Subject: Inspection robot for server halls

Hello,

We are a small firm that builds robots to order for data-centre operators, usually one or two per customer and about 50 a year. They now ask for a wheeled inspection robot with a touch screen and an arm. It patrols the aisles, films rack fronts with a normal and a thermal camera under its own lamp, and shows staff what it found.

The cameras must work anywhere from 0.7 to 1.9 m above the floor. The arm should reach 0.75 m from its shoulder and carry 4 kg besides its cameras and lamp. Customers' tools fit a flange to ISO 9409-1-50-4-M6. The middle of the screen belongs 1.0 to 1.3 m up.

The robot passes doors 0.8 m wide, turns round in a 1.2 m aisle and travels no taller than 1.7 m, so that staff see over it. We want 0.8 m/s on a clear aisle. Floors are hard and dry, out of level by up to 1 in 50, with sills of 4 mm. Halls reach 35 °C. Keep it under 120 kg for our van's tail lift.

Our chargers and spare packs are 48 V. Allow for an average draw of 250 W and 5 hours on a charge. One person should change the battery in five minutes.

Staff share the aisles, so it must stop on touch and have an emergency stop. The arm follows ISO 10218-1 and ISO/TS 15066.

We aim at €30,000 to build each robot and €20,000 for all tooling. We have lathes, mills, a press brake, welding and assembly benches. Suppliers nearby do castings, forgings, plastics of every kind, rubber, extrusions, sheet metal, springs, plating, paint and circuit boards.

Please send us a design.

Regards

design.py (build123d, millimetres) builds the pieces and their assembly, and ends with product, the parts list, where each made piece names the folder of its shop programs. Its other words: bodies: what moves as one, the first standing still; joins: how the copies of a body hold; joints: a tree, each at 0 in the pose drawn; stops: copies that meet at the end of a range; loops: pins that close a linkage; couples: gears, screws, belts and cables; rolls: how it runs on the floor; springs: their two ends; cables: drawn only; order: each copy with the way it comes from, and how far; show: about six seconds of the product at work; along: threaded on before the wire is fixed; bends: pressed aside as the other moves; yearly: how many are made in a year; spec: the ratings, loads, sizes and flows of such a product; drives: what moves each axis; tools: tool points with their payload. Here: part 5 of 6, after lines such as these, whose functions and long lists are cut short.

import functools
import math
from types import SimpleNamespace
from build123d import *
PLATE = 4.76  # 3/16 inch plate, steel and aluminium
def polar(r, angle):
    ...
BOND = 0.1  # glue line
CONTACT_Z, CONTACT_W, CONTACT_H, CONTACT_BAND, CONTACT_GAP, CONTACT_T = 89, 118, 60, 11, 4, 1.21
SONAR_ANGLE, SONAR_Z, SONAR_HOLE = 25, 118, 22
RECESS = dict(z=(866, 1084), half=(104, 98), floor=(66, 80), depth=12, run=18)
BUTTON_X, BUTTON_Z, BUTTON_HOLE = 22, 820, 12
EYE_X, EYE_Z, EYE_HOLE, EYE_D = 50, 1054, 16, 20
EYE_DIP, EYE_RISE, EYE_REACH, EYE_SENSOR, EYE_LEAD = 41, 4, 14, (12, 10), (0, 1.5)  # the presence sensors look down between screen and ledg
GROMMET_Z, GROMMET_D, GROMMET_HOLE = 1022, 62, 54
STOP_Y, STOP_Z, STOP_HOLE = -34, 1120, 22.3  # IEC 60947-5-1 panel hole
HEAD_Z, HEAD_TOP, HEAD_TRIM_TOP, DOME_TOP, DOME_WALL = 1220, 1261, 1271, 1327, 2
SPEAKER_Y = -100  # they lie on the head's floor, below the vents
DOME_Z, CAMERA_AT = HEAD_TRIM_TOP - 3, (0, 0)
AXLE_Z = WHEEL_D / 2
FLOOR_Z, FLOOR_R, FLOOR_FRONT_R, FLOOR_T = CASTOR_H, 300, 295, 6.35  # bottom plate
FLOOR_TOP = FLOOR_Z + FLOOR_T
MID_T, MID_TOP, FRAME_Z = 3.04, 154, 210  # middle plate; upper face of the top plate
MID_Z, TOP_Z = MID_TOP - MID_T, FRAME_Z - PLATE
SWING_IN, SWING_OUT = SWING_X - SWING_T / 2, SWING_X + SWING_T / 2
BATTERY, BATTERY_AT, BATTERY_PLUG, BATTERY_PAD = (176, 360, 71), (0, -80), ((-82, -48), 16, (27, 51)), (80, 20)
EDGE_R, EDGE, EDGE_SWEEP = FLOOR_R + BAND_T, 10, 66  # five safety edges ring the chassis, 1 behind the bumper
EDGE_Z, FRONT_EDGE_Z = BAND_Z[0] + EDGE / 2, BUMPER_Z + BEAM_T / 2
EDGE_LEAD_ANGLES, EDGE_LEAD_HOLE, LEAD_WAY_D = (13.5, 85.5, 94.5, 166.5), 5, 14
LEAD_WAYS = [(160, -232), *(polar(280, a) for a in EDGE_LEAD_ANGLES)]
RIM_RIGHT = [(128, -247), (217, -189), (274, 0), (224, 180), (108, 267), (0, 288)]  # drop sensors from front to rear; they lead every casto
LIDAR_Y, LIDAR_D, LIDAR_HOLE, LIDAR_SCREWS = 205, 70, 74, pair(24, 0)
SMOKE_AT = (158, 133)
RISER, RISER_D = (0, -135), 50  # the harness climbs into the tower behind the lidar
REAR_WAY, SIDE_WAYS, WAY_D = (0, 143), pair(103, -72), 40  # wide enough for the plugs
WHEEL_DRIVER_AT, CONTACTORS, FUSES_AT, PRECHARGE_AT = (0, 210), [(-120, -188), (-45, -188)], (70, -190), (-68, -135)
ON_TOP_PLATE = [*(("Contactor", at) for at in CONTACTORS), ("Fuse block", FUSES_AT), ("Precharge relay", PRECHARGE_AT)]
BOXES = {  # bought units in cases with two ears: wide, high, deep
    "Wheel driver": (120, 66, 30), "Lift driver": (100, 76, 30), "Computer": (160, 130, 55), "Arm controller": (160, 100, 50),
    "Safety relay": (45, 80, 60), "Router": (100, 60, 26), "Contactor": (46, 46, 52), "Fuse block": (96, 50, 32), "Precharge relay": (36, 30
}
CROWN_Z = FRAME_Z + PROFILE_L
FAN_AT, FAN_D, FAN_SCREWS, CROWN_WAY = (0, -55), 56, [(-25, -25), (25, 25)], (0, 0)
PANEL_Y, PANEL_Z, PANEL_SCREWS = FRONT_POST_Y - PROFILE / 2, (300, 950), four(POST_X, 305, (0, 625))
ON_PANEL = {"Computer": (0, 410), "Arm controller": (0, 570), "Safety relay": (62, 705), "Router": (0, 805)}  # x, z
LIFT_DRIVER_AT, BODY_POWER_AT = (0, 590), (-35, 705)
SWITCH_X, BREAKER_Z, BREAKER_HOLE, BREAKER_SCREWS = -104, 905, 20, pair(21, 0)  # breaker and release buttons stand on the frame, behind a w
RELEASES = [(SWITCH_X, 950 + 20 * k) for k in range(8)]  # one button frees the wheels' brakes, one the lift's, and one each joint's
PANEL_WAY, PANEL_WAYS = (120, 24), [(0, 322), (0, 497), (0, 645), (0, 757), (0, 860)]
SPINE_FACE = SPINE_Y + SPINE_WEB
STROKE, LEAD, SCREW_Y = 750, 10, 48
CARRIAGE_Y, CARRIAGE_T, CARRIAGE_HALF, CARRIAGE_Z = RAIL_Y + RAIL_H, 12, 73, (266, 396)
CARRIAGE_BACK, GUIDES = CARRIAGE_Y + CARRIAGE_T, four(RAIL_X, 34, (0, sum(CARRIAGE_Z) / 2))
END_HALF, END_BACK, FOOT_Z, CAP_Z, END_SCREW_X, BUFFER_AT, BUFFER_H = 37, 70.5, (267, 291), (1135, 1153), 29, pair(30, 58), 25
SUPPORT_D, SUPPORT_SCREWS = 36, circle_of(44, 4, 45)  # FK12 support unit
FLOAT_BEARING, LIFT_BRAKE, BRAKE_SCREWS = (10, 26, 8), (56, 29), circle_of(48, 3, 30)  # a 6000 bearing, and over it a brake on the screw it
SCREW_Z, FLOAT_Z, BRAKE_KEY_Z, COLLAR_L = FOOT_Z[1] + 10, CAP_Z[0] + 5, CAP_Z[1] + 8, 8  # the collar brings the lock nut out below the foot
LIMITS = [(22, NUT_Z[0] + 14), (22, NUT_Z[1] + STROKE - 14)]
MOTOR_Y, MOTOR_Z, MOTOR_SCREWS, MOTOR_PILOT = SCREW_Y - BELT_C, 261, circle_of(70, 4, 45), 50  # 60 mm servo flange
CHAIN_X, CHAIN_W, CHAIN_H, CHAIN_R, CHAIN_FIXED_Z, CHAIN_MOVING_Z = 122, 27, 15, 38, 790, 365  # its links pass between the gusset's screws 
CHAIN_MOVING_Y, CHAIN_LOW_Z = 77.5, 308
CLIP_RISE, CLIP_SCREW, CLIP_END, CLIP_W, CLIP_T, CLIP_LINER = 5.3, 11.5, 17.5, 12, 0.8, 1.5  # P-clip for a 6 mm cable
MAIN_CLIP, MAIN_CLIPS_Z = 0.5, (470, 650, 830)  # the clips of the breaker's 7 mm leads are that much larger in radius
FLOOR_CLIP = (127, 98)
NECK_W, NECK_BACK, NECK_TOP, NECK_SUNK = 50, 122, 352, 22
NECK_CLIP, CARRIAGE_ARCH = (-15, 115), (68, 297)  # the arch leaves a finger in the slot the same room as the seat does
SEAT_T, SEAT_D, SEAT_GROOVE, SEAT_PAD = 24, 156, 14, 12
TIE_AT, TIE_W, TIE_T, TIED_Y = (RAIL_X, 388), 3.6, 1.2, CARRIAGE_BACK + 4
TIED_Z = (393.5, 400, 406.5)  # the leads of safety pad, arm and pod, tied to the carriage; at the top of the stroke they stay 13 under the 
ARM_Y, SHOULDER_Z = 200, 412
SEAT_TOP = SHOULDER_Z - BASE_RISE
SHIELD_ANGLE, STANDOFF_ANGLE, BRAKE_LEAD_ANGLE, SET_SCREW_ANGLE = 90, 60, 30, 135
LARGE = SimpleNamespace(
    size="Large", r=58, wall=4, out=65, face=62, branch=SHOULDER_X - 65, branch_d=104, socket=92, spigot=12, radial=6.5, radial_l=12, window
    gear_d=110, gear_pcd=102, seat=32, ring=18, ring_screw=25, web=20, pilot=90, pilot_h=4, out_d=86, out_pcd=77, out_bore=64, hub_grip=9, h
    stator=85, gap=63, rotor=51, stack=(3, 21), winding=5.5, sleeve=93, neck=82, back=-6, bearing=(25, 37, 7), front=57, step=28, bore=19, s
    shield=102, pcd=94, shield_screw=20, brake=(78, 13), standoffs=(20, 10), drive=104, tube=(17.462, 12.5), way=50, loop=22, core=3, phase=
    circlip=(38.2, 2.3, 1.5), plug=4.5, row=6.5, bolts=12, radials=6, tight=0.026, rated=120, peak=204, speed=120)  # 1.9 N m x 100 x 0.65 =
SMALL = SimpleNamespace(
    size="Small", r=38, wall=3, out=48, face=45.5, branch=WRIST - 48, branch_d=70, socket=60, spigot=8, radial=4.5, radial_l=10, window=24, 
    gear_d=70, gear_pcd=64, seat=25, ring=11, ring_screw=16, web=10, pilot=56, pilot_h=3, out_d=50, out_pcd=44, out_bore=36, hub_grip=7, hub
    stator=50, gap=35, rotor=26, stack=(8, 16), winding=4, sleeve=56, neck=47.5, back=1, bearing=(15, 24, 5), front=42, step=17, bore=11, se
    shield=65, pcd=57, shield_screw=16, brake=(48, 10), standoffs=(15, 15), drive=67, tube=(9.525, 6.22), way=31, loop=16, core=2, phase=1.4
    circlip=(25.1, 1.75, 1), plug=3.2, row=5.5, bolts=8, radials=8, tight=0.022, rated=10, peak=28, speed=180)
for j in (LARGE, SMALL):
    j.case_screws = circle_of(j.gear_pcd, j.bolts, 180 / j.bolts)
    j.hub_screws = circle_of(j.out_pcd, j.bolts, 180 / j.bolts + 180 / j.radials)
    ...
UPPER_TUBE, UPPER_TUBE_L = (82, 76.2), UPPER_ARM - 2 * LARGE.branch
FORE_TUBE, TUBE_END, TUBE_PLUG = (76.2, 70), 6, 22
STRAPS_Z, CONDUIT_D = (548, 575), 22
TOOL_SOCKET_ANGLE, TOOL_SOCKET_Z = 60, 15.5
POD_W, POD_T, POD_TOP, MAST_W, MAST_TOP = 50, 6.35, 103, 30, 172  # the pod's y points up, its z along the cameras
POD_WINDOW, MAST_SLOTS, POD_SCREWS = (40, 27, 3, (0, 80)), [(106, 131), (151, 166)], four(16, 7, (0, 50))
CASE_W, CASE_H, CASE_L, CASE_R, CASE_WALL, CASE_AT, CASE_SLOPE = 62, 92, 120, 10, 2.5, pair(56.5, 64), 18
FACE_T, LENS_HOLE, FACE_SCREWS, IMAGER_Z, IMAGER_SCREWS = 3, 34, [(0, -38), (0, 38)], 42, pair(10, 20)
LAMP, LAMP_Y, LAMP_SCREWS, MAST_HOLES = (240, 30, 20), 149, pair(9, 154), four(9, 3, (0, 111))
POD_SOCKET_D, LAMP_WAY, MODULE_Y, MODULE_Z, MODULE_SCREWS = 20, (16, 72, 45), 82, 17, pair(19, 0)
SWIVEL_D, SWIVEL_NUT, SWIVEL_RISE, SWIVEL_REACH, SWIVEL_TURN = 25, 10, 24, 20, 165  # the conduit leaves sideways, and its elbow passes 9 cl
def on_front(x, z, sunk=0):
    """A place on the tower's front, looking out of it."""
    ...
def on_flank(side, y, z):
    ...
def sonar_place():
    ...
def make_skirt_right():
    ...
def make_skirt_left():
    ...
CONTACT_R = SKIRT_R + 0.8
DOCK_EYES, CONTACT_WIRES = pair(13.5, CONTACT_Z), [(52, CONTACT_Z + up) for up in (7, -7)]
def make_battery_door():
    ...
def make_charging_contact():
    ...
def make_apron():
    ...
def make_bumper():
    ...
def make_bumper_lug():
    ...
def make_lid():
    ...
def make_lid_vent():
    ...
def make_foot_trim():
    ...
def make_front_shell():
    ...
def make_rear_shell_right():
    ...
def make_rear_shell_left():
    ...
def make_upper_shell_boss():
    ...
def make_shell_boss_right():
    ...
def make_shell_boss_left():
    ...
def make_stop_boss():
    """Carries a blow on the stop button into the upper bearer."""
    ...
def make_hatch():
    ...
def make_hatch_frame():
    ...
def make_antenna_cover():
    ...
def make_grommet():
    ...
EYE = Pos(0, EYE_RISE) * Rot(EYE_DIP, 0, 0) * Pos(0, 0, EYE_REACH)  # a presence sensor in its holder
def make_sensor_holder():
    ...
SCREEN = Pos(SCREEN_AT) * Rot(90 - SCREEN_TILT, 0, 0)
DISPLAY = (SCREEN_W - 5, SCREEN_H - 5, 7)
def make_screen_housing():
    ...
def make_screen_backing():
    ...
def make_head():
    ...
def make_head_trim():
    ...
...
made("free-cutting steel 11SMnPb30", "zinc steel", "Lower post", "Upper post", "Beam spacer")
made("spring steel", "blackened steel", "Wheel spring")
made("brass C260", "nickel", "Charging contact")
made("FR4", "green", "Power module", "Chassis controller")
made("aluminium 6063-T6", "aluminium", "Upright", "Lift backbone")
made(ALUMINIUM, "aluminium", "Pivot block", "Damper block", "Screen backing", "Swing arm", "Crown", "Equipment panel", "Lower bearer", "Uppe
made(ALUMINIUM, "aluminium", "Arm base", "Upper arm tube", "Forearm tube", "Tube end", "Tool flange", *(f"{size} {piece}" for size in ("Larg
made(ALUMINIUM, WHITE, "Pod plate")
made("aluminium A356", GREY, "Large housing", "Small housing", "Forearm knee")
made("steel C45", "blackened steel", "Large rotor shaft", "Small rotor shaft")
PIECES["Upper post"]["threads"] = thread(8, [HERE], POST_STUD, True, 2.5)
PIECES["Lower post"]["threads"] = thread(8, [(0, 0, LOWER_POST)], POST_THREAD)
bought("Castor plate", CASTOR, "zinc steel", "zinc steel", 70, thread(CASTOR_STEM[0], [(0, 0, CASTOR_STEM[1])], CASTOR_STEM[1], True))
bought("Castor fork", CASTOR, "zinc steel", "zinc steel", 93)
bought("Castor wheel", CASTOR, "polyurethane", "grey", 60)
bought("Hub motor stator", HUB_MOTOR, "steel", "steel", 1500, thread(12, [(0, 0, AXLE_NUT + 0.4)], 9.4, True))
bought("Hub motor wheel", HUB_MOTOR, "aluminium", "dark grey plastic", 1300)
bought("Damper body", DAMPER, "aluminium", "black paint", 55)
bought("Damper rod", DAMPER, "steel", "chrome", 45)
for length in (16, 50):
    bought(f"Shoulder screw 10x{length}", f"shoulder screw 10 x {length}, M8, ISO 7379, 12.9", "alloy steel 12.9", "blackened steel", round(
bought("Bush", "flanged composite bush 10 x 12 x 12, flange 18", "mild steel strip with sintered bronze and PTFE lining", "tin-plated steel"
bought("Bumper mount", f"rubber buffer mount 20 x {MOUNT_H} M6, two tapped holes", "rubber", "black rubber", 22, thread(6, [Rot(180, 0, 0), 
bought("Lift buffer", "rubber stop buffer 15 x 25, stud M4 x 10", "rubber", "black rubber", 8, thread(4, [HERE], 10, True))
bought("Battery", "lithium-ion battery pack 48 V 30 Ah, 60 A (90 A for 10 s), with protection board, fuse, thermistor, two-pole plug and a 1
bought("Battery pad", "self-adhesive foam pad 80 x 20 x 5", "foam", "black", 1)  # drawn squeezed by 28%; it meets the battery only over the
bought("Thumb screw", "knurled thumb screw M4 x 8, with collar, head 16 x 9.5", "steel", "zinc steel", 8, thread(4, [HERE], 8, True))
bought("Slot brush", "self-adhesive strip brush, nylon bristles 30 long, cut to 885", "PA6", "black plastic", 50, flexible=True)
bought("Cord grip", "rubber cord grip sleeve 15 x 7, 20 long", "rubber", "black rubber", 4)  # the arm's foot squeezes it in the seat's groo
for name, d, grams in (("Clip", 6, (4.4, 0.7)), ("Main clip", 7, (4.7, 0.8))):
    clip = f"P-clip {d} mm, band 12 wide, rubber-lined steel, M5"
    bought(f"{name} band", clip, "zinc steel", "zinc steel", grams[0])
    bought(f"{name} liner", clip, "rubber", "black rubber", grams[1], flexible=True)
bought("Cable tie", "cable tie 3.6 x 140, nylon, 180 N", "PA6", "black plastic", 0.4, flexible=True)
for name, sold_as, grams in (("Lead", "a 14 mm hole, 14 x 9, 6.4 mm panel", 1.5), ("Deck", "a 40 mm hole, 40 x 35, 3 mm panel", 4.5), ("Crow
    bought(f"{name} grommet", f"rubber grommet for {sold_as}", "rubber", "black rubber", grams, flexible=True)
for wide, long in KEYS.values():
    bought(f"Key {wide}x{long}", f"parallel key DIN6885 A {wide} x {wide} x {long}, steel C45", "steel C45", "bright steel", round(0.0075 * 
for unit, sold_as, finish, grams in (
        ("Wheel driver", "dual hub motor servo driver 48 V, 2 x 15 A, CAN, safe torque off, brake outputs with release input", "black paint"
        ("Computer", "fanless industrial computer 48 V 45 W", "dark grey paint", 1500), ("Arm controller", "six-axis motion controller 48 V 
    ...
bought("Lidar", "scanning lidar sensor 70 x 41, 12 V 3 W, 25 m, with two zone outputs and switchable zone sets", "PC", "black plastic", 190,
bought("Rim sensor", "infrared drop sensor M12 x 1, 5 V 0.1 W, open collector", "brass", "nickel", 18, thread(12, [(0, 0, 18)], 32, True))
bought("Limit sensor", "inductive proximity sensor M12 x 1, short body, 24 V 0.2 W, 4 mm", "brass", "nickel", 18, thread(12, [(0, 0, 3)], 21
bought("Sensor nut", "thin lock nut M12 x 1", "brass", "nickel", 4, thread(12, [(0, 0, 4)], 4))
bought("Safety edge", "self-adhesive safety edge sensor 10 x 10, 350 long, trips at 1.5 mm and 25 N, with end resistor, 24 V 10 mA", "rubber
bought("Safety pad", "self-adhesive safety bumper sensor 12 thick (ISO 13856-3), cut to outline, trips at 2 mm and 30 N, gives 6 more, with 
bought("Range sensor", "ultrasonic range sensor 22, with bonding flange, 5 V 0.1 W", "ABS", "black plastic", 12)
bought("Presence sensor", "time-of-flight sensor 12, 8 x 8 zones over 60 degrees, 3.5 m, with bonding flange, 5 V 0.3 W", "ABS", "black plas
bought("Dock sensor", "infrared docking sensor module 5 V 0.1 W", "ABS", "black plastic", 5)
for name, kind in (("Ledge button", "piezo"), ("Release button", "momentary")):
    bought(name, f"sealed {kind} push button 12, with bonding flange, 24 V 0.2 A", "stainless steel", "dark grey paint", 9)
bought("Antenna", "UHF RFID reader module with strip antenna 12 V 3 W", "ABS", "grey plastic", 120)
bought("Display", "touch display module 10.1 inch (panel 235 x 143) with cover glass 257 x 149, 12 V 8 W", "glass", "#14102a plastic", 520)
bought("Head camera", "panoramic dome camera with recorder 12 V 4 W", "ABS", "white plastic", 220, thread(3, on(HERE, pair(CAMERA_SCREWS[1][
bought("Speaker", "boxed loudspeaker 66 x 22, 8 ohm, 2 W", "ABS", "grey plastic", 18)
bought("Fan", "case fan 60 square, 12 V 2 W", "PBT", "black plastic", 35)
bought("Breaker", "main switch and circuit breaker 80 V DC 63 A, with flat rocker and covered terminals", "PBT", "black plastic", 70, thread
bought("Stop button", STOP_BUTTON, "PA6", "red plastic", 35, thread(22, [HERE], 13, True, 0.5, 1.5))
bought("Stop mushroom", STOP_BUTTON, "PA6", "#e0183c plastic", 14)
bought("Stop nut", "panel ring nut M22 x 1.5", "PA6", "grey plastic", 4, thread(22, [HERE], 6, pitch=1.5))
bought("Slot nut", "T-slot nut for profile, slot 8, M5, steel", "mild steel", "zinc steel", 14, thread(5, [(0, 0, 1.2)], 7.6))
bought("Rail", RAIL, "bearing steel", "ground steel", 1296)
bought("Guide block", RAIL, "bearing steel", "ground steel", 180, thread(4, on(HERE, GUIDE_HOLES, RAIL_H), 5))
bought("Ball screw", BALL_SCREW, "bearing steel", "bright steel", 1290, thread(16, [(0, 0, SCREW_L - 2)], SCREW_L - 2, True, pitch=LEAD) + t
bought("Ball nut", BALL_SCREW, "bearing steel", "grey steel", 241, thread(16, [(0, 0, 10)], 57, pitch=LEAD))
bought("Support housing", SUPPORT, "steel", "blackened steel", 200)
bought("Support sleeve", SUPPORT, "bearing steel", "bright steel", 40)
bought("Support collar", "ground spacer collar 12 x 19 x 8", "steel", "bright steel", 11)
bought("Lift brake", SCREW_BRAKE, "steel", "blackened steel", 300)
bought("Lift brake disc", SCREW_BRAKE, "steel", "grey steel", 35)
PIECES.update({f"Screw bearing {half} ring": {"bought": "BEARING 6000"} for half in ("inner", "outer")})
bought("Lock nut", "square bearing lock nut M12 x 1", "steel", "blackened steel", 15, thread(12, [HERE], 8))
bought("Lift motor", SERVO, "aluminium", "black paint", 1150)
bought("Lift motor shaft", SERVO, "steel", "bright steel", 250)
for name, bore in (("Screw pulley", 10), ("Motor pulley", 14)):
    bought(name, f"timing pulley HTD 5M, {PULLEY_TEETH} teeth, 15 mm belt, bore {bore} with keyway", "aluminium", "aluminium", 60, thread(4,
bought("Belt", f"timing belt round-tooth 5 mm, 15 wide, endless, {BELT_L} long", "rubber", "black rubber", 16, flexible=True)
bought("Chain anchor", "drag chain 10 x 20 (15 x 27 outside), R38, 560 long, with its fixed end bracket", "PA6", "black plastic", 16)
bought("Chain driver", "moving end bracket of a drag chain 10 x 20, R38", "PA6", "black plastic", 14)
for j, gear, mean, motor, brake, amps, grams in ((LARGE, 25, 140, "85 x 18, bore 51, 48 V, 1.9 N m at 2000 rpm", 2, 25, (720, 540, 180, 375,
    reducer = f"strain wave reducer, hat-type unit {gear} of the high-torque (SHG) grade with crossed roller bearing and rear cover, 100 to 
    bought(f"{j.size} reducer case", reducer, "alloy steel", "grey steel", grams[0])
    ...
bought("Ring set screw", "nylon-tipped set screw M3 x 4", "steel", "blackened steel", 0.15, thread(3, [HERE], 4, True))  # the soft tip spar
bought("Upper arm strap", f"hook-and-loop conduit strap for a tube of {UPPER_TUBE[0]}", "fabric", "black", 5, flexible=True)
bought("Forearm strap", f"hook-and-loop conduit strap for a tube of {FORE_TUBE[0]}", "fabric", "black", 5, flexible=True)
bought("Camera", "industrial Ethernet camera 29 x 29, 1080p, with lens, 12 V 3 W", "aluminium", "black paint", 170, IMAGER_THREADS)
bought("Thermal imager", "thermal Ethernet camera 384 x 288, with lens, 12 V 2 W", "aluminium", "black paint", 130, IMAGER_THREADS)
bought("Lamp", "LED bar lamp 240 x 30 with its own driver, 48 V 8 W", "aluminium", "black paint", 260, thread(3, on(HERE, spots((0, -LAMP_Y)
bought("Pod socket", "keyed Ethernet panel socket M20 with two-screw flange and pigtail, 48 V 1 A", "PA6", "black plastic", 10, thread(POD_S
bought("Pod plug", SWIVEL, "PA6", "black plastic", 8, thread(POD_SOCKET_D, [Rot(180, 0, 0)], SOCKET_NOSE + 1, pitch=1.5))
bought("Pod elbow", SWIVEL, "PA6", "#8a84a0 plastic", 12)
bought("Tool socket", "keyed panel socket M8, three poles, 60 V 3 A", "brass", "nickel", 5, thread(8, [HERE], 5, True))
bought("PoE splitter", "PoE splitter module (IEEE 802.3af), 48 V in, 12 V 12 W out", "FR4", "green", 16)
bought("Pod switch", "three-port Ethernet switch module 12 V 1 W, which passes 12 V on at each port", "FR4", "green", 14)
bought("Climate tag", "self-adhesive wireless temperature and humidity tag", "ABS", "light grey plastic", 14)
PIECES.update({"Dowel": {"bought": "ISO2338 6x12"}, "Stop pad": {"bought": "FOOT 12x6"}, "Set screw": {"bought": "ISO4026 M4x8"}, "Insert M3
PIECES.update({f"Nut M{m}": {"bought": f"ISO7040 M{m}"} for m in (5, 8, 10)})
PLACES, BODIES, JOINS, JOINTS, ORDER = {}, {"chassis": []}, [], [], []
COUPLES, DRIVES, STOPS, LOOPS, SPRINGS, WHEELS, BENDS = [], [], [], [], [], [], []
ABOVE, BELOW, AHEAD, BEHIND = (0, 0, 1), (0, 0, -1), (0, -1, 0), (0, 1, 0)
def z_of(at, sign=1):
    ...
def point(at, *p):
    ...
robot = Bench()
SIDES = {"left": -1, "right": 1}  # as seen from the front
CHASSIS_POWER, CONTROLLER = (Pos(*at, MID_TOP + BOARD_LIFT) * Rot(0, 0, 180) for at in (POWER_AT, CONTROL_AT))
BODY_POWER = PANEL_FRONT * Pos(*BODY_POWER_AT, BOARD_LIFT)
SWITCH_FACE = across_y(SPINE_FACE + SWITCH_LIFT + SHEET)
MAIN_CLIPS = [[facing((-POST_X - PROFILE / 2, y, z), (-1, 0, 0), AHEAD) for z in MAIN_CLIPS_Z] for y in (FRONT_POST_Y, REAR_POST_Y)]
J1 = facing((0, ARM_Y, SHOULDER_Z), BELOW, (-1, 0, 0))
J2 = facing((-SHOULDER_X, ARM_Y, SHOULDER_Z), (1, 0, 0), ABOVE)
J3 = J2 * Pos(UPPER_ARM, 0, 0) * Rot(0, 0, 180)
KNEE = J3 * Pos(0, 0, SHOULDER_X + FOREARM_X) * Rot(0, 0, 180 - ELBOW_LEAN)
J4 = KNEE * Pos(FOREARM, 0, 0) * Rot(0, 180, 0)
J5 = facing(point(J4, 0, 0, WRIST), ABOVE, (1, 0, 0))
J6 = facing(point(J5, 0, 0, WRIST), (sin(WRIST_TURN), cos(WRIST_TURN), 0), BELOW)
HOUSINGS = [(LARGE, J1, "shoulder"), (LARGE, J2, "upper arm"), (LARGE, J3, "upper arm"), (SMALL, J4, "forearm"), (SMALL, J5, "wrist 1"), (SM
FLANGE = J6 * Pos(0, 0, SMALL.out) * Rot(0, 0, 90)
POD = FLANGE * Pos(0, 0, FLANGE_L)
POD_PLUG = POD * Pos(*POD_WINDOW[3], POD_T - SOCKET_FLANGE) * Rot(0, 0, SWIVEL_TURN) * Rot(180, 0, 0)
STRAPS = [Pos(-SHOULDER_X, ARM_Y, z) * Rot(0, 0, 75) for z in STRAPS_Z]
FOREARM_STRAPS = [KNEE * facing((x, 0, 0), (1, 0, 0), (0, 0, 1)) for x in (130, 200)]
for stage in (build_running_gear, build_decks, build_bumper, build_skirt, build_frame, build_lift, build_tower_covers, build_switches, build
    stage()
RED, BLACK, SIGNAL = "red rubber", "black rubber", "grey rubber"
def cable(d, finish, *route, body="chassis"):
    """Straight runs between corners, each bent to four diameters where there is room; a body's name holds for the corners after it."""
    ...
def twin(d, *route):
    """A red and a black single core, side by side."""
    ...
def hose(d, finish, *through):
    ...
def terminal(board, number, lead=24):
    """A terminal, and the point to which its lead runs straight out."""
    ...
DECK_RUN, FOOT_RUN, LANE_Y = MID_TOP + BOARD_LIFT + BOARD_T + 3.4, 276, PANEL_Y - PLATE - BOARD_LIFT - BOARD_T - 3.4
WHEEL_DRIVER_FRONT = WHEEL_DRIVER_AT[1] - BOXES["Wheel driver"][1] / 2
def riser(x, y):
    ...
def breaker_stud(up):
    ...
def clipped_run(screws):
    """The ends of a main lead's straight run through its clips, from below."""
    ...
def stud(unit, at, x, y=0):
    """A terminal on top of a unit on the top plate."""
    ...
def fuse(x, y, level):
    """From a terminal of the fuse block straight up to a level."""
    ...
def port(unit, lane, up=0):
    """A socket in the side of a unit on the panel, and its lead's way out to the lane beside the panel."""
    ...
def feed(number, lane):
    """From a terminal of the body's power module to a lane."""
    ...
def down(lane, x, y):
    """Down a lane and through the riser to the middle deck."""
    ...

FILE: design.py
def wire_chassis():
    z, lane, nose = DECK_RUN, 128, BATTERY_AT[1] - BATTERY[1] / 2
    (way_x, way_y), (clip_x, clip_y), clipped = SIDE_WAYS[1], FLOOR_CLIP, FLOOR_TOP + CLIP_RISE
    (plug_x, _), deep, _ = BATTERY_PLUG
    main = lambda level, y, rise: [(plug_x, nose - deep / 2, level), (-104, nose - deep / 2, level), (-156, -195, level), (-156, y, level), (-way_x, y, level), (-way_x, y, rise)]
    cable(7, RED, *main(120, way_y - 4, 180), (*riser(-8, 8)[0][:2], 180), riser(-8, 8)[1], (-125, -115, FOOT_RUN), (-120, -66, 400), *clipped_run(MAIN_CLIPS[0]), (-122, -66, BREAKER_Z + 12), breaker_stud(12))
    cable(7, BLACK, *main(110, way_y + 5, 186), *((*riser(1, 14)[0][:2], level) for level in (186, 296)), *fuse(40, 16, 296)[::-1])
    for (x, level), finish, (turn, inner, top) in zip(CONTACT_WIRES, (RED, BLACK), ((-32, nose - 23, 146), (-40, nose - 17, 138))):  # a slack loop in each charging lead lets the door come off before they are unplugged
        outer, socket = nose - 25, level + 24
        cable(4, finish, (x, -math.sqrt(CONTACT_R ** 2 - x ** 2), level), (x, outer, level), (10, outer, level + 20), (turn, outer, level + 20),
              (turn, inner, top), (20, inner, top), (x, inner, socket), (x, nose, socket))
    for name, side in SIDES.items():
        cable(6, BLACK, (side * (SWING_IN - 9), 0, AXLE_Z), (side * 145, 0, AXLE_Z), (side * 137, 26, AXLE_Z), "chassis", (side * clip_x, 55, clipped), (side * clip_x, clip_y + 70, clipped),
              (side * 95, WHEEL_DRIVER_AT[1], clipped + 8), (side * 60, WHEEL_DRIVER_AT[1], clipped + 8), body=f"{name} swing arm")
    cable(3, SIGNAL, *terminal(CONTROLLER, 8, 18), (4, -22, z + 4), (4, REAR_WAY[1], z + 4), (4, REAR_WAY[1], 92), (4, WHEEL_DRIVER_FRONT, 92))
    cable(3, RED, *terminal(CHASSIS_POWER, 8, 21), *terminal(CONTROLLER, 7, 21)[::-1])
    cable(3, RED, *terminal(CHASSIS_POWER, 2, 44), (-60, -LIDAR_Y, z), (-LIDAR_D / 2, -LIDAR_Y, z))
    pad, out = terminal(CHASSIS_POWER, 3, 18)
    cable(3, RED, pad, out, (-72, out[1], z), (-72, LIDAR_Y, z), (-LIDAR_D / 2, LIDAR_Y, z))
    cable(3, SIGNAL, *terminal(CONTROLLER, 5), (SMOKE_AT[0], 30, z), (SMOKE_AT[0], SMOKE_AT[1] - 18, z))
    fore, abeam, aft = [(150, -150)], [(170, -95), (265, -95)], [(103, 60), (135, 110), (135, 170)]
    for side, number in ((1, 1), (-1, 4)):
        pad, out = terminal(CONTROLLER, number, 20)
        trunk = [pad, out, (side * way_x, out[1], z + 4), (side * way_x, way_y - 4, z + 4), (side * way_x, way_y - 4, lane)]
        for end, run in zip(RIM_RIGHT if side > 0 else RIM_RIGHT[:-1], (fore, fore, abeam, aft, aft, aft)):
            cable(3, SIGNAL, *trunk, *((side * x, y, lane) for x, y in (*run, end)), (side * end[0], end[1], FLOOR_Z + 14))
    backs = [(LEAD_WAYS[0][0], -math.sqrt(EDGE_R ** 2 - LEAD_WAYS[0][0] ** 2), FRONT_EDGE_Z), *((*polar(EDGE_R, a), EDGE_Z) for a in EDGE_LEAD_ANGLES)]
    for back, (x, y) in zip(backs, LEAD_WAYS):  # each safety edge has its own input on the safety relay
        side = math.copysign(1, x)
        run = (fore if y < 0 else abeam if y < abs(x) else aft)[::-1]
        cable(3, SIGNAL, back, (x, y, back[2]), (x, y, lane - 4), *((side * u, v, lane - 4) for u, v in (*run, (way_x + 8, way_y))), (side * (way_x + 8), way_y, 192),
              (*riser(10, 8)[0][:2], 192), *down(109, 10, 8)[1::-1], *port("Safety relay", 109)[::-1])
    pad, out = terminal(CONTROLLER, 2, 23)
    ahead = [pad, out, (way_x - 3, out[1], z + 4), (way_x - 3, way_y + 1, z + 4), (way_x - 3, way_y + 1, SONAR_Z), (140, -120, SONAR_Z), (140, -165, SONAR_Z)]
    cable(3, SIGNAL, *ahead, point(sonar_place(), 0, 0, -70), point(sonar_place(), 0, 0, -18))
    cable(3, SIGNAL, *ahead, (96, -262, SONAR_Z), (14, -268, CONTACT_Z), (14, -289, CONTACT_Z))


def wire_tower():
    z, (first, second) = DECK_RUN, CONTACTORS
    bridge = lambda d, a, b, level: cable(d, RED, a, (*a[:2], level), (*b[:2], level), b)
    live = stud("Contactor", first, -10)
    cable(7, RED, breaker_stud(-12), (-118, 8, BREAKER_Z - 12), *clipped_run(MAIN_CLIPS[1])[::-1], (-140, 0, 380), (-140, -120, 350), (*live[:2], 320), live)
    bridge(7, stud("Contactor", first, 10), stud("Contactor", second, -10), 292)
    bridge(7, stud("Contactor", second, 10), stud("Fuse block", FUSES_AT, -40), 292)
    bridge(7, stud("Contactor", first, -10, -8), stud("Fuse block", FUSES_AT, 40, -6), 306)
    for x in (-10, 10):
        bridge(3, stud("Contactor", second, x, 8), stud("Precharge relay", PRECHARGE_AT, x, -8), 286)
    for unit, at in ON_TOP_PLATE:  # coils and mirror contacts
        if unit != "Fuse block":
            coil = stud(unit, at, 0, BOXES[unit][1] / 2 - 5)
            cable(4, SIGNAL, *port("Safety relay", 104, -28), (104, LANE_Y, 314), (*coil[:2], 314), coil)
    cable(6.5, BLACK, *fuse(26, 16, 338), (-124, -174, 338), (-124, LANE_Y, 420), (-124, LANE_Y, 761), *terminal(BODY_POWER, 1, 28)[::-1])
    cable(5, BLACK, *fuse(26, 4, 330), (140, LANE_Y, 420), *port("Safety relay", 140, 35)[::-1])
    cable(4, RED, *feed(6, -123), *down(-123, -10, 6), (-60, -120, z), *terminal(CHASSIS_POWER, 1)[::-1])
    cable(4, RED, *feed(7, -129), *port("Computer", -129, 30)[::-1])
    cable(4, RED, *feed(5, -102), *port("Router", -102, -14)[::-1])
    cable(3, RED, *feed(4, 104), *port("Safety relay", 104, 28)[::-1])
    cable(3, SIGNAL, *port("Safety relay", 122, -35), *down(122, 5, -14), (5, LIDAR_D / 2 - LIDAR_Y - 0.4, z))
    rearward = lambda x, y, level: [(*riser(x, y)[0][:2], level), (x, REAR_WAY[1], level), (x, REAR_WAY[1], 92), (x, WHEEL_DRIVER_FRONT, 92)]
    cable(5, SIGNAL, *port("Safety relay", 127, -21), *down(127, 11, -8)[:2], *rearward(11, -8, 172))
    cable(3, SIGNAL, *port("Safety relay", 109, -14), *down(109, 10, 8), (60, -112, z), *terminal(CONTROLLER, 3, 16)[::-1])
    cable(3, SIGNAL, *port("Computer", 114, -40), *down(114, 14, 0), (60, -112, z), *terminal(CONTROLLER, 3, 16)[::-1])
    cable(3, SIGNAL, *port("Computer", 118, -28), *down(118, 0, -14), (0, LIDAR_D / 2 - LIDAR_Y, z))
    twin(5, *fuse(-26, 14, 280), (*riser(-6, -8)[0][:2], 280), *rearward(-6, -8, 172))
    twin(5, *fuse(8, 14, 328), (-135, -160, 328), (-135, LANE_Y, 440), *port("Arm controller", -135, 20)[::-1])
    drive_y, drive_z = PANEL_Y + 15, LIFT_DRIVER_AT[1] - BOXES["Lift driver"][1] / 2
    twin(5, *fuse(-9, 14, 322), (-44, -150, 322), (-44, drive_y + 6, 322), (-44, drive_y + 6, drive_z))
    cable(6, BLACK, (0, drive_y, drive_z), (0, drive_y, 500), (0, MOTOR_Y, 440), (0, MOTOR_Y, MOTOR_Z + 128))
    brake_z, drive_top = CAP_Z[1] + 10, drive_z + BOXES["Lift driver"][1]
    cable(3, BLACK, (0.3 - LIFT_BRAKE[0] / 2, SCREW_Y + 4, brake_z), (-110, SCREW_Y + 4, brake_z), (-110, -50, brake_z), (-44, -50, brake_z), (-44, -50, 720), (-44, drive_y, 680), (-44, drive_y, drive_top))
    cable(3, SIGNAL, *port("Computer", 114, 20), *port("Arm controller", 114, -20)[::-1])
    cable(3, SIGNAL, (30, LANE_Y, 520), (30, LANE_Y, 497), (30, drive_y, 497), (30, drive_y, drive_z))
    cable(4, SIGNAL, *port("Computer", 119, 32), *port("Router", 119, -14)[::-1])
    for x, level in LIMITS:
        end = drive_z if level < drive_z else drive_top
        cable(3, SIGNAL, (x, SPINE_FACE - 18, level), (x, -9, level), (44, -9, level), (44, -40, (level + end) / 2), (40, drive_y, end + math.copysign(40, level - end)), (40, drive_y, end))
    stop = on_flank(-1, STOP_Y, STOP_Z)
    cable(4, SIGNAL, point(stop, 0, 0, -44), point(stop, 0, 0, -110), (-30, -80, 975), (-30, LANE_Y, 965), (114, LANE_Y, 965), *port("Safety relay", 114, 14)[::-1])
    lane = lambda x, up, level: [*port("Computer", x, up), (x, LANE_Y, 860), (x - 12, -100, 900), (x - 12, -100, level)]
    cable(4, BLACK, *lane(124, 44, 985), (40, -100, 985), (4, -70, 1000), (4, -85, GROMMET_Z + 2), (6, -135, GROMMET_Z + 2), point(SCREEN, 14, -63, -45), point(SCREEN, 14, -63, -DISPLAY[2]))
    cable(4, SIGNAL, *lane(129, 54, 995), (30, -100, 995), (20, -40, 1030), (10, -40, 1090), (0, -3, 1150), (0, -3, DOME_Z))
    cable(3, RED, *feed(3, -116), (-116, LANE_Y, 860), (-110, -100, 900), (-110, -100, 990), (-20, -100, 990), (-20, -70, 1090), (*FAN_AT, 1150), (*FAN_AT, CROWN_Z + PLATE))
    for side in (-1, 1):
        eye, button = on_front(side * EYE_X, EYE_Z, RECESS["depth"]), on_front(side * BUTTON_X, BUTTON_Z)
        cable(2, SIGNAL, point(eye * EYE, 0, 0, -EYE_SENSOR[1]), point(eye, *EYE_LEAD, -30), (side * EYE_X, -80, 980), (50, -80, 670), (58, -80, 650), (58, -80, 560), (50, -80, 530), (50, -80, 497), (50, LANE_Y, 497), (50, LANE_Y, 475))
        cable(2, SIGNAL, point(button, 0, 0, -18), point(button, 0, 0, -30), (side * BUTTON_X, -160, 640), (side * BUTTON_X, -160, 510), (side * BUTTON_X, -140, 495), (side * BUTTON_X, -140, 475))
        cable(2, SIGNAL, (side * 35, SPEAKER_Y + 11, HEAD_Z + 8), (side * 35, -40, HEAD_Z + 8), (side * 5, 0, 1245), (side * 5, 0, DOME_Z))
    cable(3, SIGNAL, point(on_front(0, 500), 0, 0, -12.1), (0, -130, 496), (0, -130, 475))


def wire_safety():
    """The protective stops, the rear lidar, the supplies that outlast a stop, and the release buttons."""
    (relay_x, relay_z), relay_half, way_z = ON_PANEL["Safety relay"], BOXES["Safety relay"][1] / 2, PANEL_WAYS[2][1]
    drive_y, (drive_z, drive_top) = PANEL_Y + 15, (LIFT_DRIVER_AT[1] + k * BOXES["Lift driver"][1] / 2 for k in (-1, 1))
    cable(5, SIGNAL, *port("Safety relay", 133, -7), *port("Arm controller", 133, 38)[::-1])
    cable(4, SIGNAL, (46, LANE_Y, relay_z - relay_half), (46, LANE_Y, way_z), (28, drive_y, way_z), (28, drive_y, drive_top))
    cable(3, SIGNAL, *port("Safety relay", 147, 0), *port("Computer", 147, 8)[::-1])
    for unit, lane, up, x, y in (("Safety relay", 151, 7, 70, -3), ("Computer", 135, -16, 74, 3)):
        cable(3, SIGNAL, *port(unit, lane, up), *down(lane, 17, y), (x, RISER[1] + 25, DECK_RUN), (x, LIDAR_Y + y, DECK_RUN), (LIDAR_D / 2, LIDAR_Y + y, DECK_RUN))
    cable(4, BLACK, *fuse(26, -10, 345), (156, -150, 345), (156, LANE_Y, 440), *port("Arm controller", 156, -35)[::-1])
    cable(4, BLACK, *fuse(17, -10, 322), (45, -150, 322), (45, drive_y + 8, 322), (45, drive_y + 8, drive_z))
    ends = [[(-130, -120, 845), (relay_x, -120, 845), (relay_x, -120, relay_z + relay_half)], [(-130, -40, 845), (-30, -40, 845), (-30, drive_y, 700), (-30, drive_y, drive_top)],
            *[[(-141, LANE_Y, 845), *port("Arm controller", -141, 38)[::-1]]] * len(HOUSINGS)]
    for at, end in zip(on(SWITCH_FACE, RELEASES, flip=True), ends):
        cable(3, SIGNAL, point(at, 0, 0, -18), point(at, 0, 0, -36), (-130, 45, at.position.Z), (-130, 45, 845), *end)


def pole(j, y):
    """Where a core of the bus has its plug."""
    return math.copysign(j.row, y) * bool(y)


def through_tube(j, at, y, holds, turns):
    """From a joint drive's sockets, round and out through the cable tube; y is the core's place in the row."""
    bend = j.tube_z - j.loop / 2
    return [holds, point(at, -j.loop, pole(j, y), j.plug_z), point(at, -j.loop, pole(j, y), bend), point(at, 0, y, bend), turns]


def through_branch(j, at, y, holds):
    """From a joint drive's other sockets, in a loop through its notch, past the motor and out through the branch."""
    bend = j.plug_z - 4.5 * j.core
    return [holds, point(at, j.loop, pole(j, y), j.plug_z), point(at, j.loop, pole(j, y), bend), point(at, j.way, y, bend), point(at, j.way, y, 0)]


def wire_joint(j, at, body):
    """The motor's three phases pass the notches of end shield and drive; the brake's lead leaves its rim. Each ends in a loop under the cap, long enough to draw its plug."""
    (inner, outer), (u, v), bend = j.leads, j.motor_socket, j.plug_z - 12
    for y in (-j.phase, 0, j.phase):
        cable(j.phase, BLACK, *(point(at, x, y, z) for x, z in ((inner, j.stack[0] - j.winding), (inner, j.back - 1), (outer, j.shield_z + 1), (outer, bend))),
              point(at, u + y, v, bend), point(at, u + y, v, j.plug_z), body=body)
    turn, level = at * Rot(0, 0, BRAKE_LEAD_ANGLE), j.shield_z - 5
    cable(1.6, RED, point(turn, j.brake[0] / 2, 0, level), point(turn, j.way - 0.5, 0, level), point(turn, j.way - 0.5, 0, bend), point(at, *j.brake_socket, bend), point(at, *j.brake_socket, j.plug_z), body=body)


def wire_arm():
    back = lambda route: [route[0], *(p for p in route[::-1] if not isinstance(p, str))]
    (fixed_y, moving_y), loop, runs = CHAIN_Y, CHAIN_LOW_Z + CHAIN_R, (CHAIN_X - 8, CHAIN_X - 2.5, CHAIN_X + 5)
    for x, (d, unit, up, lane) in zip(runs, ((3, "Safety relay", 21, 150), (7, "Arm controller", 20, 134), (6, "Router", 14, 142))):
        cable(d, BLACK, *port(unit, lane, up), (lane, -50, port(unit, lane, up)[0][2]), (x, -50, 890), (x, fixed_y, 890), (x, fixed_y, CHAIN_FIXED_Z - 11))
    for x in (CHAIN_X - CHAIN_W / 3, CHAIN_X, CHAIN_X + CHAIN_W / 3):
        hose(CHAIN_W / 3, "black plastic", ("chassis", (x, fixed_y, CHAIN_FIXED_Z - 11), BELOW), ("carriage", (x, fixed_y, loop), BELOW), ("carriage", (x, fixed_y + CHAIN_R, loop - CHAIN_R), BEHIND),
             ("carriage", (x, moving_y, loop), ABOVE), ("carriage", (x, moving_y, CHAIN_MOVING_Z - 11), ABOVE))
    out, seat, clipped, pad = NECK_TOP + CLIP_RISE, SEAT_TOP - SEAT_GROOVE / 2, NECK_CLIP[0] + CLIP_SCREW, SEAT_TOP - SEAT_T - 4
    tied = lambda k: ["carriage", (runs[k], moving_y, CHAIN_MOVING_Z - 11), (runs[k], moving_y, TIED_Z[k])]
    over = lambda k, lane: [*tied(k), (TIE_AT[0], TIED_Y, TIED_Z[k]), (lane, TIED_Y, TIED_Z[k]), (lane, TIED_Y, out), (lane, 137, out)]
    cable(3, BLACK, *tied(0), *((x, CARRIAGE_BACK + 1.8, z) for x, z in ((CARRIAGE_HALF + 3, TIED_Z[0]), (35, TIED_Z[0]), (35, pad), (NECK_W / 2, pad))))
    cable(7, BLACK, *over(1, 12), (110, 137, seat + 14), (110, ARM_Y, seat), (24, ARM_Y, seat))  # the bus, as loose cores in a sleeve
    for row, finish in zip((-1, 0, 1), (RED, SIGNAL, BLACK)):  # 48 V, the CAN pair with the unswitched 24 V, and the return, which twist in the cable tubes
        wide, thin = row * LARGE.core, row * SMALL.core
        cable(LARGE.core, finish, "carriage", (24, ARM_Y + wide, seat), (0, ARM_Y + wide, seat), *back(through_tube(LARGE, J1, wide, "shoulder", "")))
        cable(LARGE.core, finish, *through_branch(LARGE, J1, wide, "shoulder"), *back(through_tube(LARGE, J2, -wide, "upper arm", "")))
        cable(LARGE.core, finish, *through_branch(LARGE, J2, -wide, "upper arm"), *back(through_branch(LARGE, J3, wide, "upper arm")))
        cable(SMALL.core, finish, *through_tube(LARGE, J3, thin, "upper arm", "forearm"), point(KNEE, 0, -thin, 0), *back(through_branch(SMALL, J4, -thin, "forearm")))
        for a, b, y, holds, turns in ((J4, J5, -thin, "forearm", "wrist 1"), (J5, J6, thin, "wrist 1", "wrist 2")):
            cable(SMALL.core, finish, *through_tube(SMALL, a, y, holds, turns), *back(through_branch(SMALL, b, thin, turns)))
    for j, at, body in HOUSINGS:
        wire_joint(j, at, body)

    beside = lambda at, tube: point(at, (tube + CONDUIT_D) / 2 + 2, 0, 0)
    (low, high), (near, far), along = (beside(at, UPPER_TUBE[0]) for at in STRAPS), (beside(at, FORE_TUBE[0]) for at in FOREARM_STRAPS), z_of(FOREARM_STRAPS[0], -1)
    hose(CONDUIT_D, "#8a84a0 rubber", ("conduit swivel", point(POD_PLUG, SWIVEL_REACH, 0, SWIVEL_RISE), Plane(POD_PLUG).x_dir), ("conduit swivel", (15, 315, 1370), (1, -0.1, -1)), ("forearm", (130, 310, 1200), (0, -0.2, -1)),
         ("forearm", far, along), ("forearm", near, along), ("forearm", (10, 280, 830), (-0.6, 0.3, -1)), ("upper arm", (*high[:2], 640), BELOW), ("upper arm", (*low[:2], low[2] - 15), BELOW))
    hose(6, SIGNAL, ("upper arm", (*low[:2], low[2] - 15), BELOW), ("upper arm", (low[0] + 25, low[1] + 25, 498), (1, 1, 0)), ("shoulder", (-10, 310, 540), (1, 0, 1)), ("carriage", (50, 260, 680), (0, -0.3, 1)),
         ("carriage", (25, 190, 740), (-0.5, -1, 0)), ("carriage", (clipped, 137, 660), BELOW), ("carriage", (clipped, 137, 466), BELOW))  # a slack loop, 700 long, for the whole swing of base and shoulder
    cable(6, SIGNAL, *over(2, clipped), (clipped, 137, out + 36), (clipped, 137, 466))


def wire_pod():
    lead = lambda d, *corners: cable(d, BLACK, *(point(POD, *p) for p in corners), body="pod")
    (x, y), level, (way_x, way_y, way_z) = CASE_AT[1], MODULE_Z + 8.5, LAMP_WAY
    lead(3, (*POD_WINDOW[3], POD_T + 8), (*POD_WINDOW[3], level), (15 - x, POD_WINDOW[3][1], level))  # socket to splitter
    lead(4, (15 - x, MODULE_Y + 8, level), (x - 15, MODULE_Y + 8, level))  # splitter to switch
    lead(3, (x, MODULE_Y - 12, level), (x, y - 7, level), (x, y - 7, IMAGER_Z))  # switch to camera
    lead(3, (x - 15, MODULE_Y - 9, level), (x - 23, MODULE_Y - 9, level), (x - 35, y + 3, level), (-x, y + 3, level), (-x, y + 3, IMAGER_Z))  # switch to thermal imager
    socket = FLANGE * TOOL_SOCKET
    cable(2.5, BLACK, *through_tube(SMALL, J6, 0, "wrist 2", "pod"), point(FLANGE, 0, 0, TOOL_SOCKET_Z), point(socket, 0, 0, -5))
    arch = [(way_x, way_y, TOOL_SOCKET_Z - FLANGE_L), LAMP_WAY, (way_x, 116, way_z), (20, 120, -8), (26, LAMP_Y + 3, -8), (58, LAMP_Y + 3, -8), (48, 120, -8), (46, 120, 16), (46, LAMP_Y - LAMP[1] / 2, 16)]
    cable(3, BLACK, point(socket, 0, 0, 6), point(socket, 0, 0, 28), *(point(POD, *p) for p in arch), body="pod")


for stage in (wire_chassis, wire_tower, wire_safety, wire_arm, wire_pod):
    stage()


def copies(name, piece):
    return [at * piece for at in PLACES[name]]


if __name__ == "__main__":
    assembly = Compound(children=[
        *copies("Bottom plate", make_bottom_plate()),  # Bottom plate
        *copies("Bumper band", make_bumper_band()),  # Bumper band
        *copies("Castor plate", make_castor_plate()),  # Castor plate
        *copies("Castor fork", make_castor_fork()),  # Castor fork
        *copies("Castor wheel", make_castor_wheel()),  # Castor wheel
        *copies("Nut M10", make_nylon_insert_nut(10)),  # Nut M10
        *copies("Pivot block", make_pivot_block()),  # Pivot block
        *copies("Cap screw M6x16", make_cap_screw(6, 16)),  # Cap screw M6x16
        *copies("Stop pad", make_stop_pad()),  # Stop pad
        *copies("Swing arm", make_swing_arm()),  # Swing arm
        *copies("Bush", make_bush()),  # Bush
        *copies("Hub motor stator", make_hub_motor_stator()),  # Hub motor stator
        *copies("Hub motor wheel", make_hub_motor_wheel()),  # Hub motor wheel
        *copies("Axle cap", make_axle_cap()),  # Axle cap
        *copies("Cap screw M6x20", make_cap_screw(6, 20)),  # Cap screw M6x20
        *copies("Lock nut", make_lock_nut()),  # Lock nut
        *copies("Shoulder screw 10x50", make_shoulder_screw(50)),  # Shoulder screw 10x50
        *copies("Rim sensor", make_barrel(12, 14, high=20)),  # Rim sensor
        *copies("Sensor nut", make_sensor_nut()),  # Sensor nut
        *copies("Lead grommet", make_cable_grommet(LEAD_WAY_D, LEAD_WAY_D, FLOOR_T, 2.4)),  # Lead grommet
        *copies("Wheel driver", make_cased_unit("Wheel driver")),  # Wheel driver
        *copies("Button screw M4x6", make_button_screw(4, 6)),  # Button screw M4x6
        *copies("Clip band", make_clip_band()),  # Clip band
        *copies("Clip liner", make_clip_liner()),  # Clip liner
        *copies("Button screw M5x8", make_button_screw(5, 8)),  # Button screw M5x8
        *copies("Battery angle", make_battery_angle()),  # Battery angle
        *copies("Lower post", make_lower_post()),  # Lower post
        *copies("Cap screw M8x16", make_cap_screw(8, 16)),  # Cap screw M8x16
        *copies("Middle plate", make_middle_plate()),  # Middle plate
        *copies("Deck grommet", make_cable_grommet(WAY_D, WAY_D, round(MID_T))),  # Deck grommet
        *copies("Battery pad", make_slab(*BATTERY_PAD, MID_Z - FLOOR_TOP - BATTERY[2])),  # Battery pad
        *copies("Lidar", make_lidar()),  # Lidar
        *copies("Button screw M3x8", make_button_screw(3, 8)),  # Button screw M3x8
        *copies("Smoke sensor", make_cased_unit("Smoke sensor")),  # Smoke sensor
        *copies("Button screw M3x5", make_button_screw(3, 5)),  # Button screw M3x5
        *copies("Standoff M3x5", make_standoff(3, 5)),  # Standoff M3x5
        *copies("Power module", make_power_module()),  # Power module
        *copies("Chassis controller", make_chassis_controller()),  # Chassis controller
        *copies("Standoff M3x20", make_standoff(3, 20)),  # Standoff M3x20
        *copies("Damper body", make_damper_body()),  # Damper body
        *copies("Wheel spring", make_wheel_spring()),  # Wheel spring
        *copies("Damper rod", make_damper_rod()),  # Damper rod
        *copies("Damper block", make_damper_block()),  # Damper block
        *copies("Shoulder screw 10x16", make_shoulder_screw(16)),  # Shoulder screw 10x16
        *copies("Cap screw M6x12", make_cap_screw(6, 12)),  # Cap screw M6x12
        *copies("Upper post", make_upper_post()),  # Upper post
        *copies("Apron", make_apron()),  # Apron
        *copies("Button screw M4x10", make_button_screw(4, 10)),  # Button screw M4x10
        *copies("Beam spacer", make_beam_spacer()),  # Beam spacer
        *copies("Bumper beam", make_bumper_beam()),  # Bumper beam
        *copies("Cap screw M8x50", make_cap_screw(8, 50)),  # Cap screw M8x50
        *copies("Safety edge", make_safety_edge()),  # Safety edge
        *copies("Bumper mount", make_bumper_mount()),  # Bumper mount
        *copies("Bumper", make_bumper()),  # Bumper
        *copies("Bumper lug", make_bumper_lug()),  # Bumper lug
        *copies("Button screw M6x10", make_button_screw(6, 10)),  # Button screw M6x10
        *copies("Skirt left", make_skirt_left()),  # Skirt left
        *copies("Skirt right", make_skirt_right()),  # Skirt right
        *copies("Hexagon screw M3x8", make_hexagon_screw(3, 8)),  # Hexagon screw M3x8
        *copies("Range sensor", make_barrel(SONAR_HOLE - BOND, 18, 26, 1.5)),  # Range sensor
        *copies("Top plate", make_top_plate()),  # Top plate
        *copies("Riser grommet", make_cable_grommet(RISER_D, RISER_D, PLATE)),  # Riser grommet
        *copies("Upright", make_upright()),  # Upright
        *copies("Cap screw M8x20", make_cap_screw(8, 20)),  # Cap screw M8x20
        *copies("Slot nut", make_slot_nut()),  # Slot nut
        *copies("Gusset", make_gusset()),  # Gusset
        *copies("Button screw M5x10", make_button_screw(5, 10)),  # Button screw M5x10
        *copies("Lower bearer", make_lower_bearer()),  # Lower bearer
        *copies("Button screw M5x12", make_button_screw(5, 12)),  # Button screw M5x12
        *copies("Upper bearer", make_upper_bearer()),  # Upper bearer
        *copies("Main clip band", make_clip_band(MAIN_CLIP)),  # Main clip band
        *copies("Main clip liner", make_clip_liner(MAIN_CLIP)),  # Main clip liner
        *copies("Nut M8", make_nylon_insert_nut(8)),  # Nut M8
        *copies("Crown", make_crown()),  # Crown
        *copies("Crown grommet", make_cable_grommet(WAY_D, WAY_D, PLATE)),  # Crown grommet
        *copies("Fan", make_fan()),  # Fan
        *copies("Cap screw M4x20", make_cap_screw(4, 20)),  # Cap screw M4x20
        *copies("Contactor", make_cased_unit("Contactor")),  # Contactor
        *copies("Fuse block", make_cased_unit("Fuse block")),  # Fuse block
        *copies("Precharge relay", make_cased_unit("Precharge relay")),  # Precharge relay
        *copies("Equipment panel", make_equipment_panel()),  # Equipment panel
        *copies("Panel grommet", make_cable_grommet(*PANEL_WAY, PLATE)),  # Panel grommet
        *copies("Computer", make_cased_unit("Computer")),  # Computer
        *copies("Arm controller", make_cased_unit("Arm controller")),  # Arm controller
        *copies("Safety relay", make_cased_unit("Safety relay")),  # Safety relay
        *copies("Router", make_cased_unit("Router")),  # Router
        *copies("Lift driver", make_cased_unit("Lift driver")),  # Lift driver
        *copies("Lift backbone", make_lift_backbone()),  # Lift backbone
        *copies("Rail", make_rail()),  # Rail
        *copies("Guide block", make_guide_block()),  # Guide block
        *copies("Cap screw M4x16", make_cap_screw(4, 16)),  # Cap screw M4x16
        *copies("Limit sensor", make_barrel(12, 18, high=4)),  # Limit sensor

        *copies("Ball screw", make_ball_screw()),  # Ball screw
        *copies("Ball nut", make_ball_nut()),  # Ball nut
        *copies("Nut block", make_nut_block()),  # Nut block
        *copies("Cap screw M5x20", make_cap_screw(5, 20)),  # Cap screw M5x20
        *copies("Foot block", make_foot_block()),  # Foot block
        *copies("Support housing", make_bearing_unit(44, 10, SUPPORT_D, SUPPORT_L, SUPPORT_SCREWS)),  # Support housing
        *copies("Support sleeve", make_ring(12, 20, 10 - SUPPORT_L, 10)),  # Support sleeve
        *copies("Lift buffer", make_lift_buffer()),  # Lift buffer
        *copies("Support collar", make_ring(12, 19, -COLLAR_L, 0)),  # Support collar
        *copies("Top block", make_top_block()),  # Top block
        *copies("Screw bearing inner ring", make_inner_ring(*FLOAT_BEARING)),  # Screw bearing inner ring
        *copies("Screw bearing outer ring", make_outer_ring(*FLOAT_BEARING)),  # Screw bearing outer ring
        *copies("Key 2x8", make_key(2, 8)),  # Key 2x8
        *copies("Lift brake", make_lift_brake()),  # Lift brake
        *copies("Lift brake disc", make_lift_brake_disc()),  # Lift brake disc
        *copies("Cap screw M3x35", make_cap_screw(3, 35)),  # Cap screw M3x35
        *copies("Motor bracket", make_motor_bracket()),  # Motor bracket
        *copies("Lift motor", make_lift_motor()),  # Lift motor
        *copies("Lift motor shaft", make_lift_motor_shaft()),  # Lift motor shaft
        *copies("Nut M5", make_nylon_insert_nut(5)),  # Nut M5
        *copies("Key 3x16", make_key(3, 16)),  # Key 3x16
        *copies("Screw pulley", make_pulley(10)),  # Screw pulley
        *copies("Set screw", make_set_screw(4, 8)),  # Set screw
        *copies("Key 5x20", make_key(5, 20)),  # Key 5x20
        *copies("Motor pulley", make_pulley(14)),  # Motor pulley
        *copies("Belt", make_belt()),  # Belt
        *copies("Belt guard", make_belt_guard()),  # Belt guard
        *copies("Insert M3", make_insert(3, 6)),  # Insert M3
        *copies("Screw guard", make_screw_guard()),  # Screw guard
        *copies("Carriage", make_carriage()),  # Carriage
        *copies("Chain anchor", make_chain_anchor()),  # Chain anchor
        *copies("Button screw M4x8", make_button_screw(4, 8)),  # Button screw M4x8
        *copies("Chain driver", make_chain_driver()),  # Chain driver
        *copies("Cable tie", make_cable_tie()),  # Cable tie
        *copies("Standoff M4x75", make_standoff(4, 75)),  # Standoff M4x75
        *copies("Lid", make_lid()),  # Lid
        *copies("Lid vent", make_lid_vent()),  # Lid vent
        *copies("Foot trim", make_foot_trim()),  # Foot trim
        *copies("Head", make_head()),  # Head
        *copies("Speaker", make_slab(66, 22, 10)),  # Speaker
        *copies("Head trim", make_head_trim()),  # Head trim
        *copies("Head camera", make_head_camera()),  # Head camera
        *copies("Dome", make_dome()),  # Dome
        *copies("Cap screw M3x8", make_cap_screw(3, 8)),  # Cap screw M3x8
        *copies("Front shell", make_front_shell()),  # Front shell
        *copies("Shell boss left", make_shell_boss_left()),  # Shell boss left
        *copies("Shell boss right", make_shell_boss_right()),  # Shell boss right
        *copies("Stop boss", make_stop_boss()),  # Stop boss
        *copies("Upper shell boss", make_upper_shell_boss()),  # Upper shell boss
        *copies("Insert M4", make_insert(4, 8)),  # Insert M4
        *copies("Hatch frame", make_hatch_frame()),  # Hatch frame
        *copies("Hatch", make_hatch()),  # Hatch
        *copies("Antenna cover", make_antenna_cover()),  # Antenna cover
        *copies("Antenna", make_slab(50, 300, 7)),  # Antenna
        *copies("Grommet", make_grommet()),  # Grommet
        *copies("Ledge button", make_barrel(BUTTON_HOLE - BOND, 18, 17, 2)),  # Ledge button
        *copies("Sensor holder", make_sensor_holder()),  # Sensor holder
        *copies("Presence sensor", make_barrel(EYE_SENSOR[0] - BOND, EYE_SENSOR[1], 16, 1.5)),  # Presence sensor
        *copies("Stop button", make_stop_button()),  # Stop button
        *copies("Stop mushroom", make_stop_mushroom()),  # Stop mushroom
        *copies("Stop nut", make_ring(22, 29, -6, 0)),  # Stop nut
        *copies("Screen housing", make_screen_housing()),  # Screen housing
        *copies("Display", make_slab(*DISPLAY, r=6.7)),  # Display
        *copies("Screen backing", make_screen_backing()),  # Screen backing
        *copies("Button screw M4x12", make_button_screw(4, 12)),  # Button screw M4x12
        *copies("Standoff M4x81", make_standoff(4, 81)),  # Standoff M4x81
        *copies("Standoff M4x80", make_standoff(4, 80)),  # Standoff M4x80
        *copies("Standoff M4x115", make_standoff(4, 115)),  # Standoff M4x115
        *copies("Switch plate", make_switch_plate()),  # Switch plate
        *copies("Arm seat", make_arm_seat()),  # Arm seat
        *copies("Safety pad", make_safety_pad()),  # Safety pad
        *copies("Cord grip", make_ring(7, SEAT_GROOVE + 1, 0, 20)),  # Cord grip
        *copies("Arm base", make_arm_base()),  # Arm base
        *copies("Cap screw M8x30", make_cap_screw(8, 30)),  # Cap screw M8x30
        *copies("Large housing", make_large_housing()),  # Large housing
        *copies("Large stator", make_stator(LARGE)),  # Large stator
        *copies("Large end shield", make_large_end_shield()),  # Large end shield
        *copies("Large bearing inner ring", make_inner_ring(*LARGE.bearing)),  # Large bearing inner ring
        *copies("Large bearing outer ring", make_outer_ring(*LARGE.bearing)),  # Large bearing outer ring
        *copies("Large circlip", make_circlip(*LARGE.circlip)),  # Large circlip
        *copies("Large brake", make_brake(LARGE)),  # Large brake
        *copies("Large brake disc", make_brake_disc(LARGE)),  # Large brake disc
        *copies("Large rotor shaft", make_large_rotor_shaft()),  # Large rotor shaft
        *copies("Large rotor", make_rotor(LARGE)),  # Large rotor
        *copies("Large reducer case", make_reducer_case(LARGE)),  # Large reducer case
        *copies("Large reducer output", make_reducer_output(LARGE)),  # Large reducer output
        *copies("Large wave generator", make_wave_generator(LARGE)),  # Large wave generator
        *copies("Large shaft seal", make_shaft_seal(LARGE)),  # Large shaft seal
        *copies("Cap screw M4x25", make_cap_screw(4, 25)),  # Cap screw M4x25
        *copies("Large face seal", make_face_seal(LARGE)),  # Large face seal
        *copies("Large hub", make_large_hub()),  # Large hub
        *copies("Large wave washer", make_wave_washer(LARGE)),  # Large wave washer
        *copies("Large cable tube", make_large_cable_tube()),  # Large cable tube
        *copies("Large motor encoder", make_motor_encoder(LARGE)),  # Large motor encoder
        *copies("Large steady inner ring", make_inner_ring(*LARGE.steady)),  # Large steady inner ring
        *copies("Large steady outer ring", make_outer_ring(*LARGE.steady)),  # Large steady outer ring
        *copies("Large joint drive", make_joint_drive(LARGE)),  # Large joint drive
        *copies("Large output encoder", make_output_encoder(LARGE)),  # Large output encoder
        *copies("Ring set screw", make_set_screw(3, 4)),  # Ring set screw
        *copies("Standoff M3x10", make_standoff(3, 10)),  # Standoff M3x10
        *copies("Large cap", make_large_cap()),  # Large cap
        *copies("Countersunk screw M4x12", make_countersunk_screw(4, 12)),  # Countersunk screw M4x12
        *copies("Upper arm tube", make_upper_arm_tube()),  # Upper arm tube
        *copies("Upper arm strap", make_strap(UPPER_TUBE[0])),  # Upper arm strap
        *copies("Forearm tube", make_forearm_tube()),  # Forearm tube
        *copies("Tube end", make_tube_end()),  # Tube end
        *copies("Forearm strap", make_strap(FORE_TUBE[0])),  # Forearm strap
        *copies("Forearm knee", make_forearm_knee()),  # Forearm knee
        *copies("Countersunk screw M3x10", make_countersunk_screw(3, 10)),  # Countersunk screw M3x10
        *copies("Small housing", make_small_housing()),  # Small housing
        *copies("Small stator", make_stator(SMALL)),  # Small stator
        *copies("Small end shield", make_small_end_shield()),  # Small end shield
        *copies("Small bearing inner ring", make_inner_ring(*SMALL.bearing)),  # Small bearing inner ring
        *copies("Small bearing outer ring", make_outer_ring(*SMALL.bearing)),  # Small bearing outer ring
        *copies("Small circlip", make_circlip(*SMALL.circlip)),  # Small circlip
        *copies("Small brake", make_brake(SMALL)),  # Small brake
        *copies("Small brake disc", make_brake_disc(SMALL)),  # Small brake disc
        *copies("Cap screw M3x16", make_cap_screw(3, 16)),  # Cap screw M3x16
        *copies("Small rotor shaft", make_small_rotor_shaft()),  # Small rotor shaft
        *copies("Small rotor", make_rotor(SMALL)),  # Small rotor
        *copies("Small reducer case", make_reducer_case(SMALL)),  # Small reducer case
        *copies("Small reducer output", make_reducer_output(SMALL)),  # Small reducer output
        *copies("Small wave generator", make_wave_generator(SMALL)),  # Small wave generator
        *copies("Small shaft seal", make_shaft_seal(SMALL)),  # Small shaft seal
        *copies("Small face seal", make_face_seal(SMALL)),  # Small face seal
        *copies("Small hub", make_small_hub()),  # Small hub
        *copies("Small wave washer", make_wave_washer(SMALL)),  # Small wave washer
        *copies("Small cable tube", make_small_cable_tube()),  # Small cable tube
        *copies("Cap screw M3x12", make_cap_screw(3, 12)),  # Cap screw M3x12
        *copies("Small motor encoder", make_motor_encoder(SMALL)),  # Small motor encoder
        *copies("Small steady inner ring", make_inner_ring(*SMALL.steady)),  # Small steady inner ring
        *copies("Small steady outer ring", make_outer_ring(*SMALL.steady)),  # Small steady outer ring
        *copies("Standoff M3x15", make_standoff(3, 15)),  # Standoff M3x15
        *copies("Small joint drive", make_joint_drive(SMALL)),  # Small joint drive
        *copies("Small output encoder", make_output_encoder(SMALL)),  # Small output encoder
        *copies("Small cap", make_small_cap()),  # Small cap
        *copies("Tool flange", make_tool_flange()),  # Tool flange
        *copies("Tool socket", make_barrel(8, 5, 10, 6)),  # Tool socket
        *copies("Dowel", make_dowel()),  # Dowel
        *copies("Neck", make_neck()),  # Neck
        *copies("Cap screw M8x25", make_cap_screw(8, 25)),  # Cap screw M8x25
        *copies("Cap screw M8x40", make_cap_screw(8, 40)),  # Cap screw M8x40
        *copies("Rear shell left", make_rear_shell_left()),  # Rear shell left
        *copies("Slot brush", make_slot_brush()),  # Slot brush
        *copies("Breaker", make_breaker()),  # Breaker
        *copies("Release button", make_barrel(BUTTON_HOLE - BOND, 18, 17, 2)),  # Release button
        *copies("Rear shell right", make_rear_shell_right()),  # Rear shell right
        *copies("Pod housing", make_pod_housing()),  # Pod housing
        *copies("Pod socket", make_pod_socket()),  # Pod socket
        *copies("PoE splitter", make_pod_module()),  # PoE splitter
        *copies("Tapping screw 2.9x9.5", make_tapping_screw(2.9, 9.5)),  # Tapping screw 2.9x9.5
        *copies("Thermal imager", make_imager(26)),  # Thermal imager
        *copies("Pod face", make_pod_face()),  # Pod face
        *copies("Tapping screw 2.9x13", make_tapping_screw(2.9, 13)),  # Tapping screw 2.9x13
        *copies("Pod switch", make_pod_module()),  # Pod switch
        *copies("Camera", make_imager(28)),  # Camera
        *copies("Climate tag", make_slab(40, 30, 8)),  # Climate tag
        *copies("Pod plate", make_pod_plate()),  # Pod plate
        *copies("Button screw M3x10", make_button_screw(3, 10)),  # Button screw M3x10
        *copies("Lamp", make_lamp()),  # Lamp
        *copies("Button screw M3x12", make_button_screw(3, 12)),  # Button screw M3x12
        *copies("Pod plug", make_pod_plug()),  # Pod plug
        *copies("Pod elbow", make_pod_elbow()),  # Pod elbow
        *copies("Battery", make_battery()),  # Battery
        *copies("Thumb screw", make_thumb_screw()),  # Thumb screw
        *copies("Battery door", make_battery_door()),  # Battery door
        *copies("Charging contact", make_charging_contact()),  # Charging contact
        *copies("Dock sensor", make_slab(42, 14, 7)),  # Dock sensor
    ])

product = {
    "name": "Server-room inspection robot with lift and six-axis arm",
    "yearly": 50,
    "pieces": PIECES,
    "bodies": BODIES,
    "joins": JOINS,
    "joints": JOINTS,  # within the arm's ranges a safe plane also keeps every link behind the tower's back, and so away from the stop button
    "stops": STOPS,
    "loops": LOOPS,
    "couples": COUPLES,
    "springs": SPRINGS,
    "bends": BENDS,
    "rolls": {"along": AHEAD, "wheels": WHEELS},  # it also turns on the spot, with the wheels running opposite ways
    "drives": DRIVES,  # the flange is held to 1 m/s; over the last 120 of its way down the lift is held to 50 mm/s, and stops in 4 of the safety pad's 6
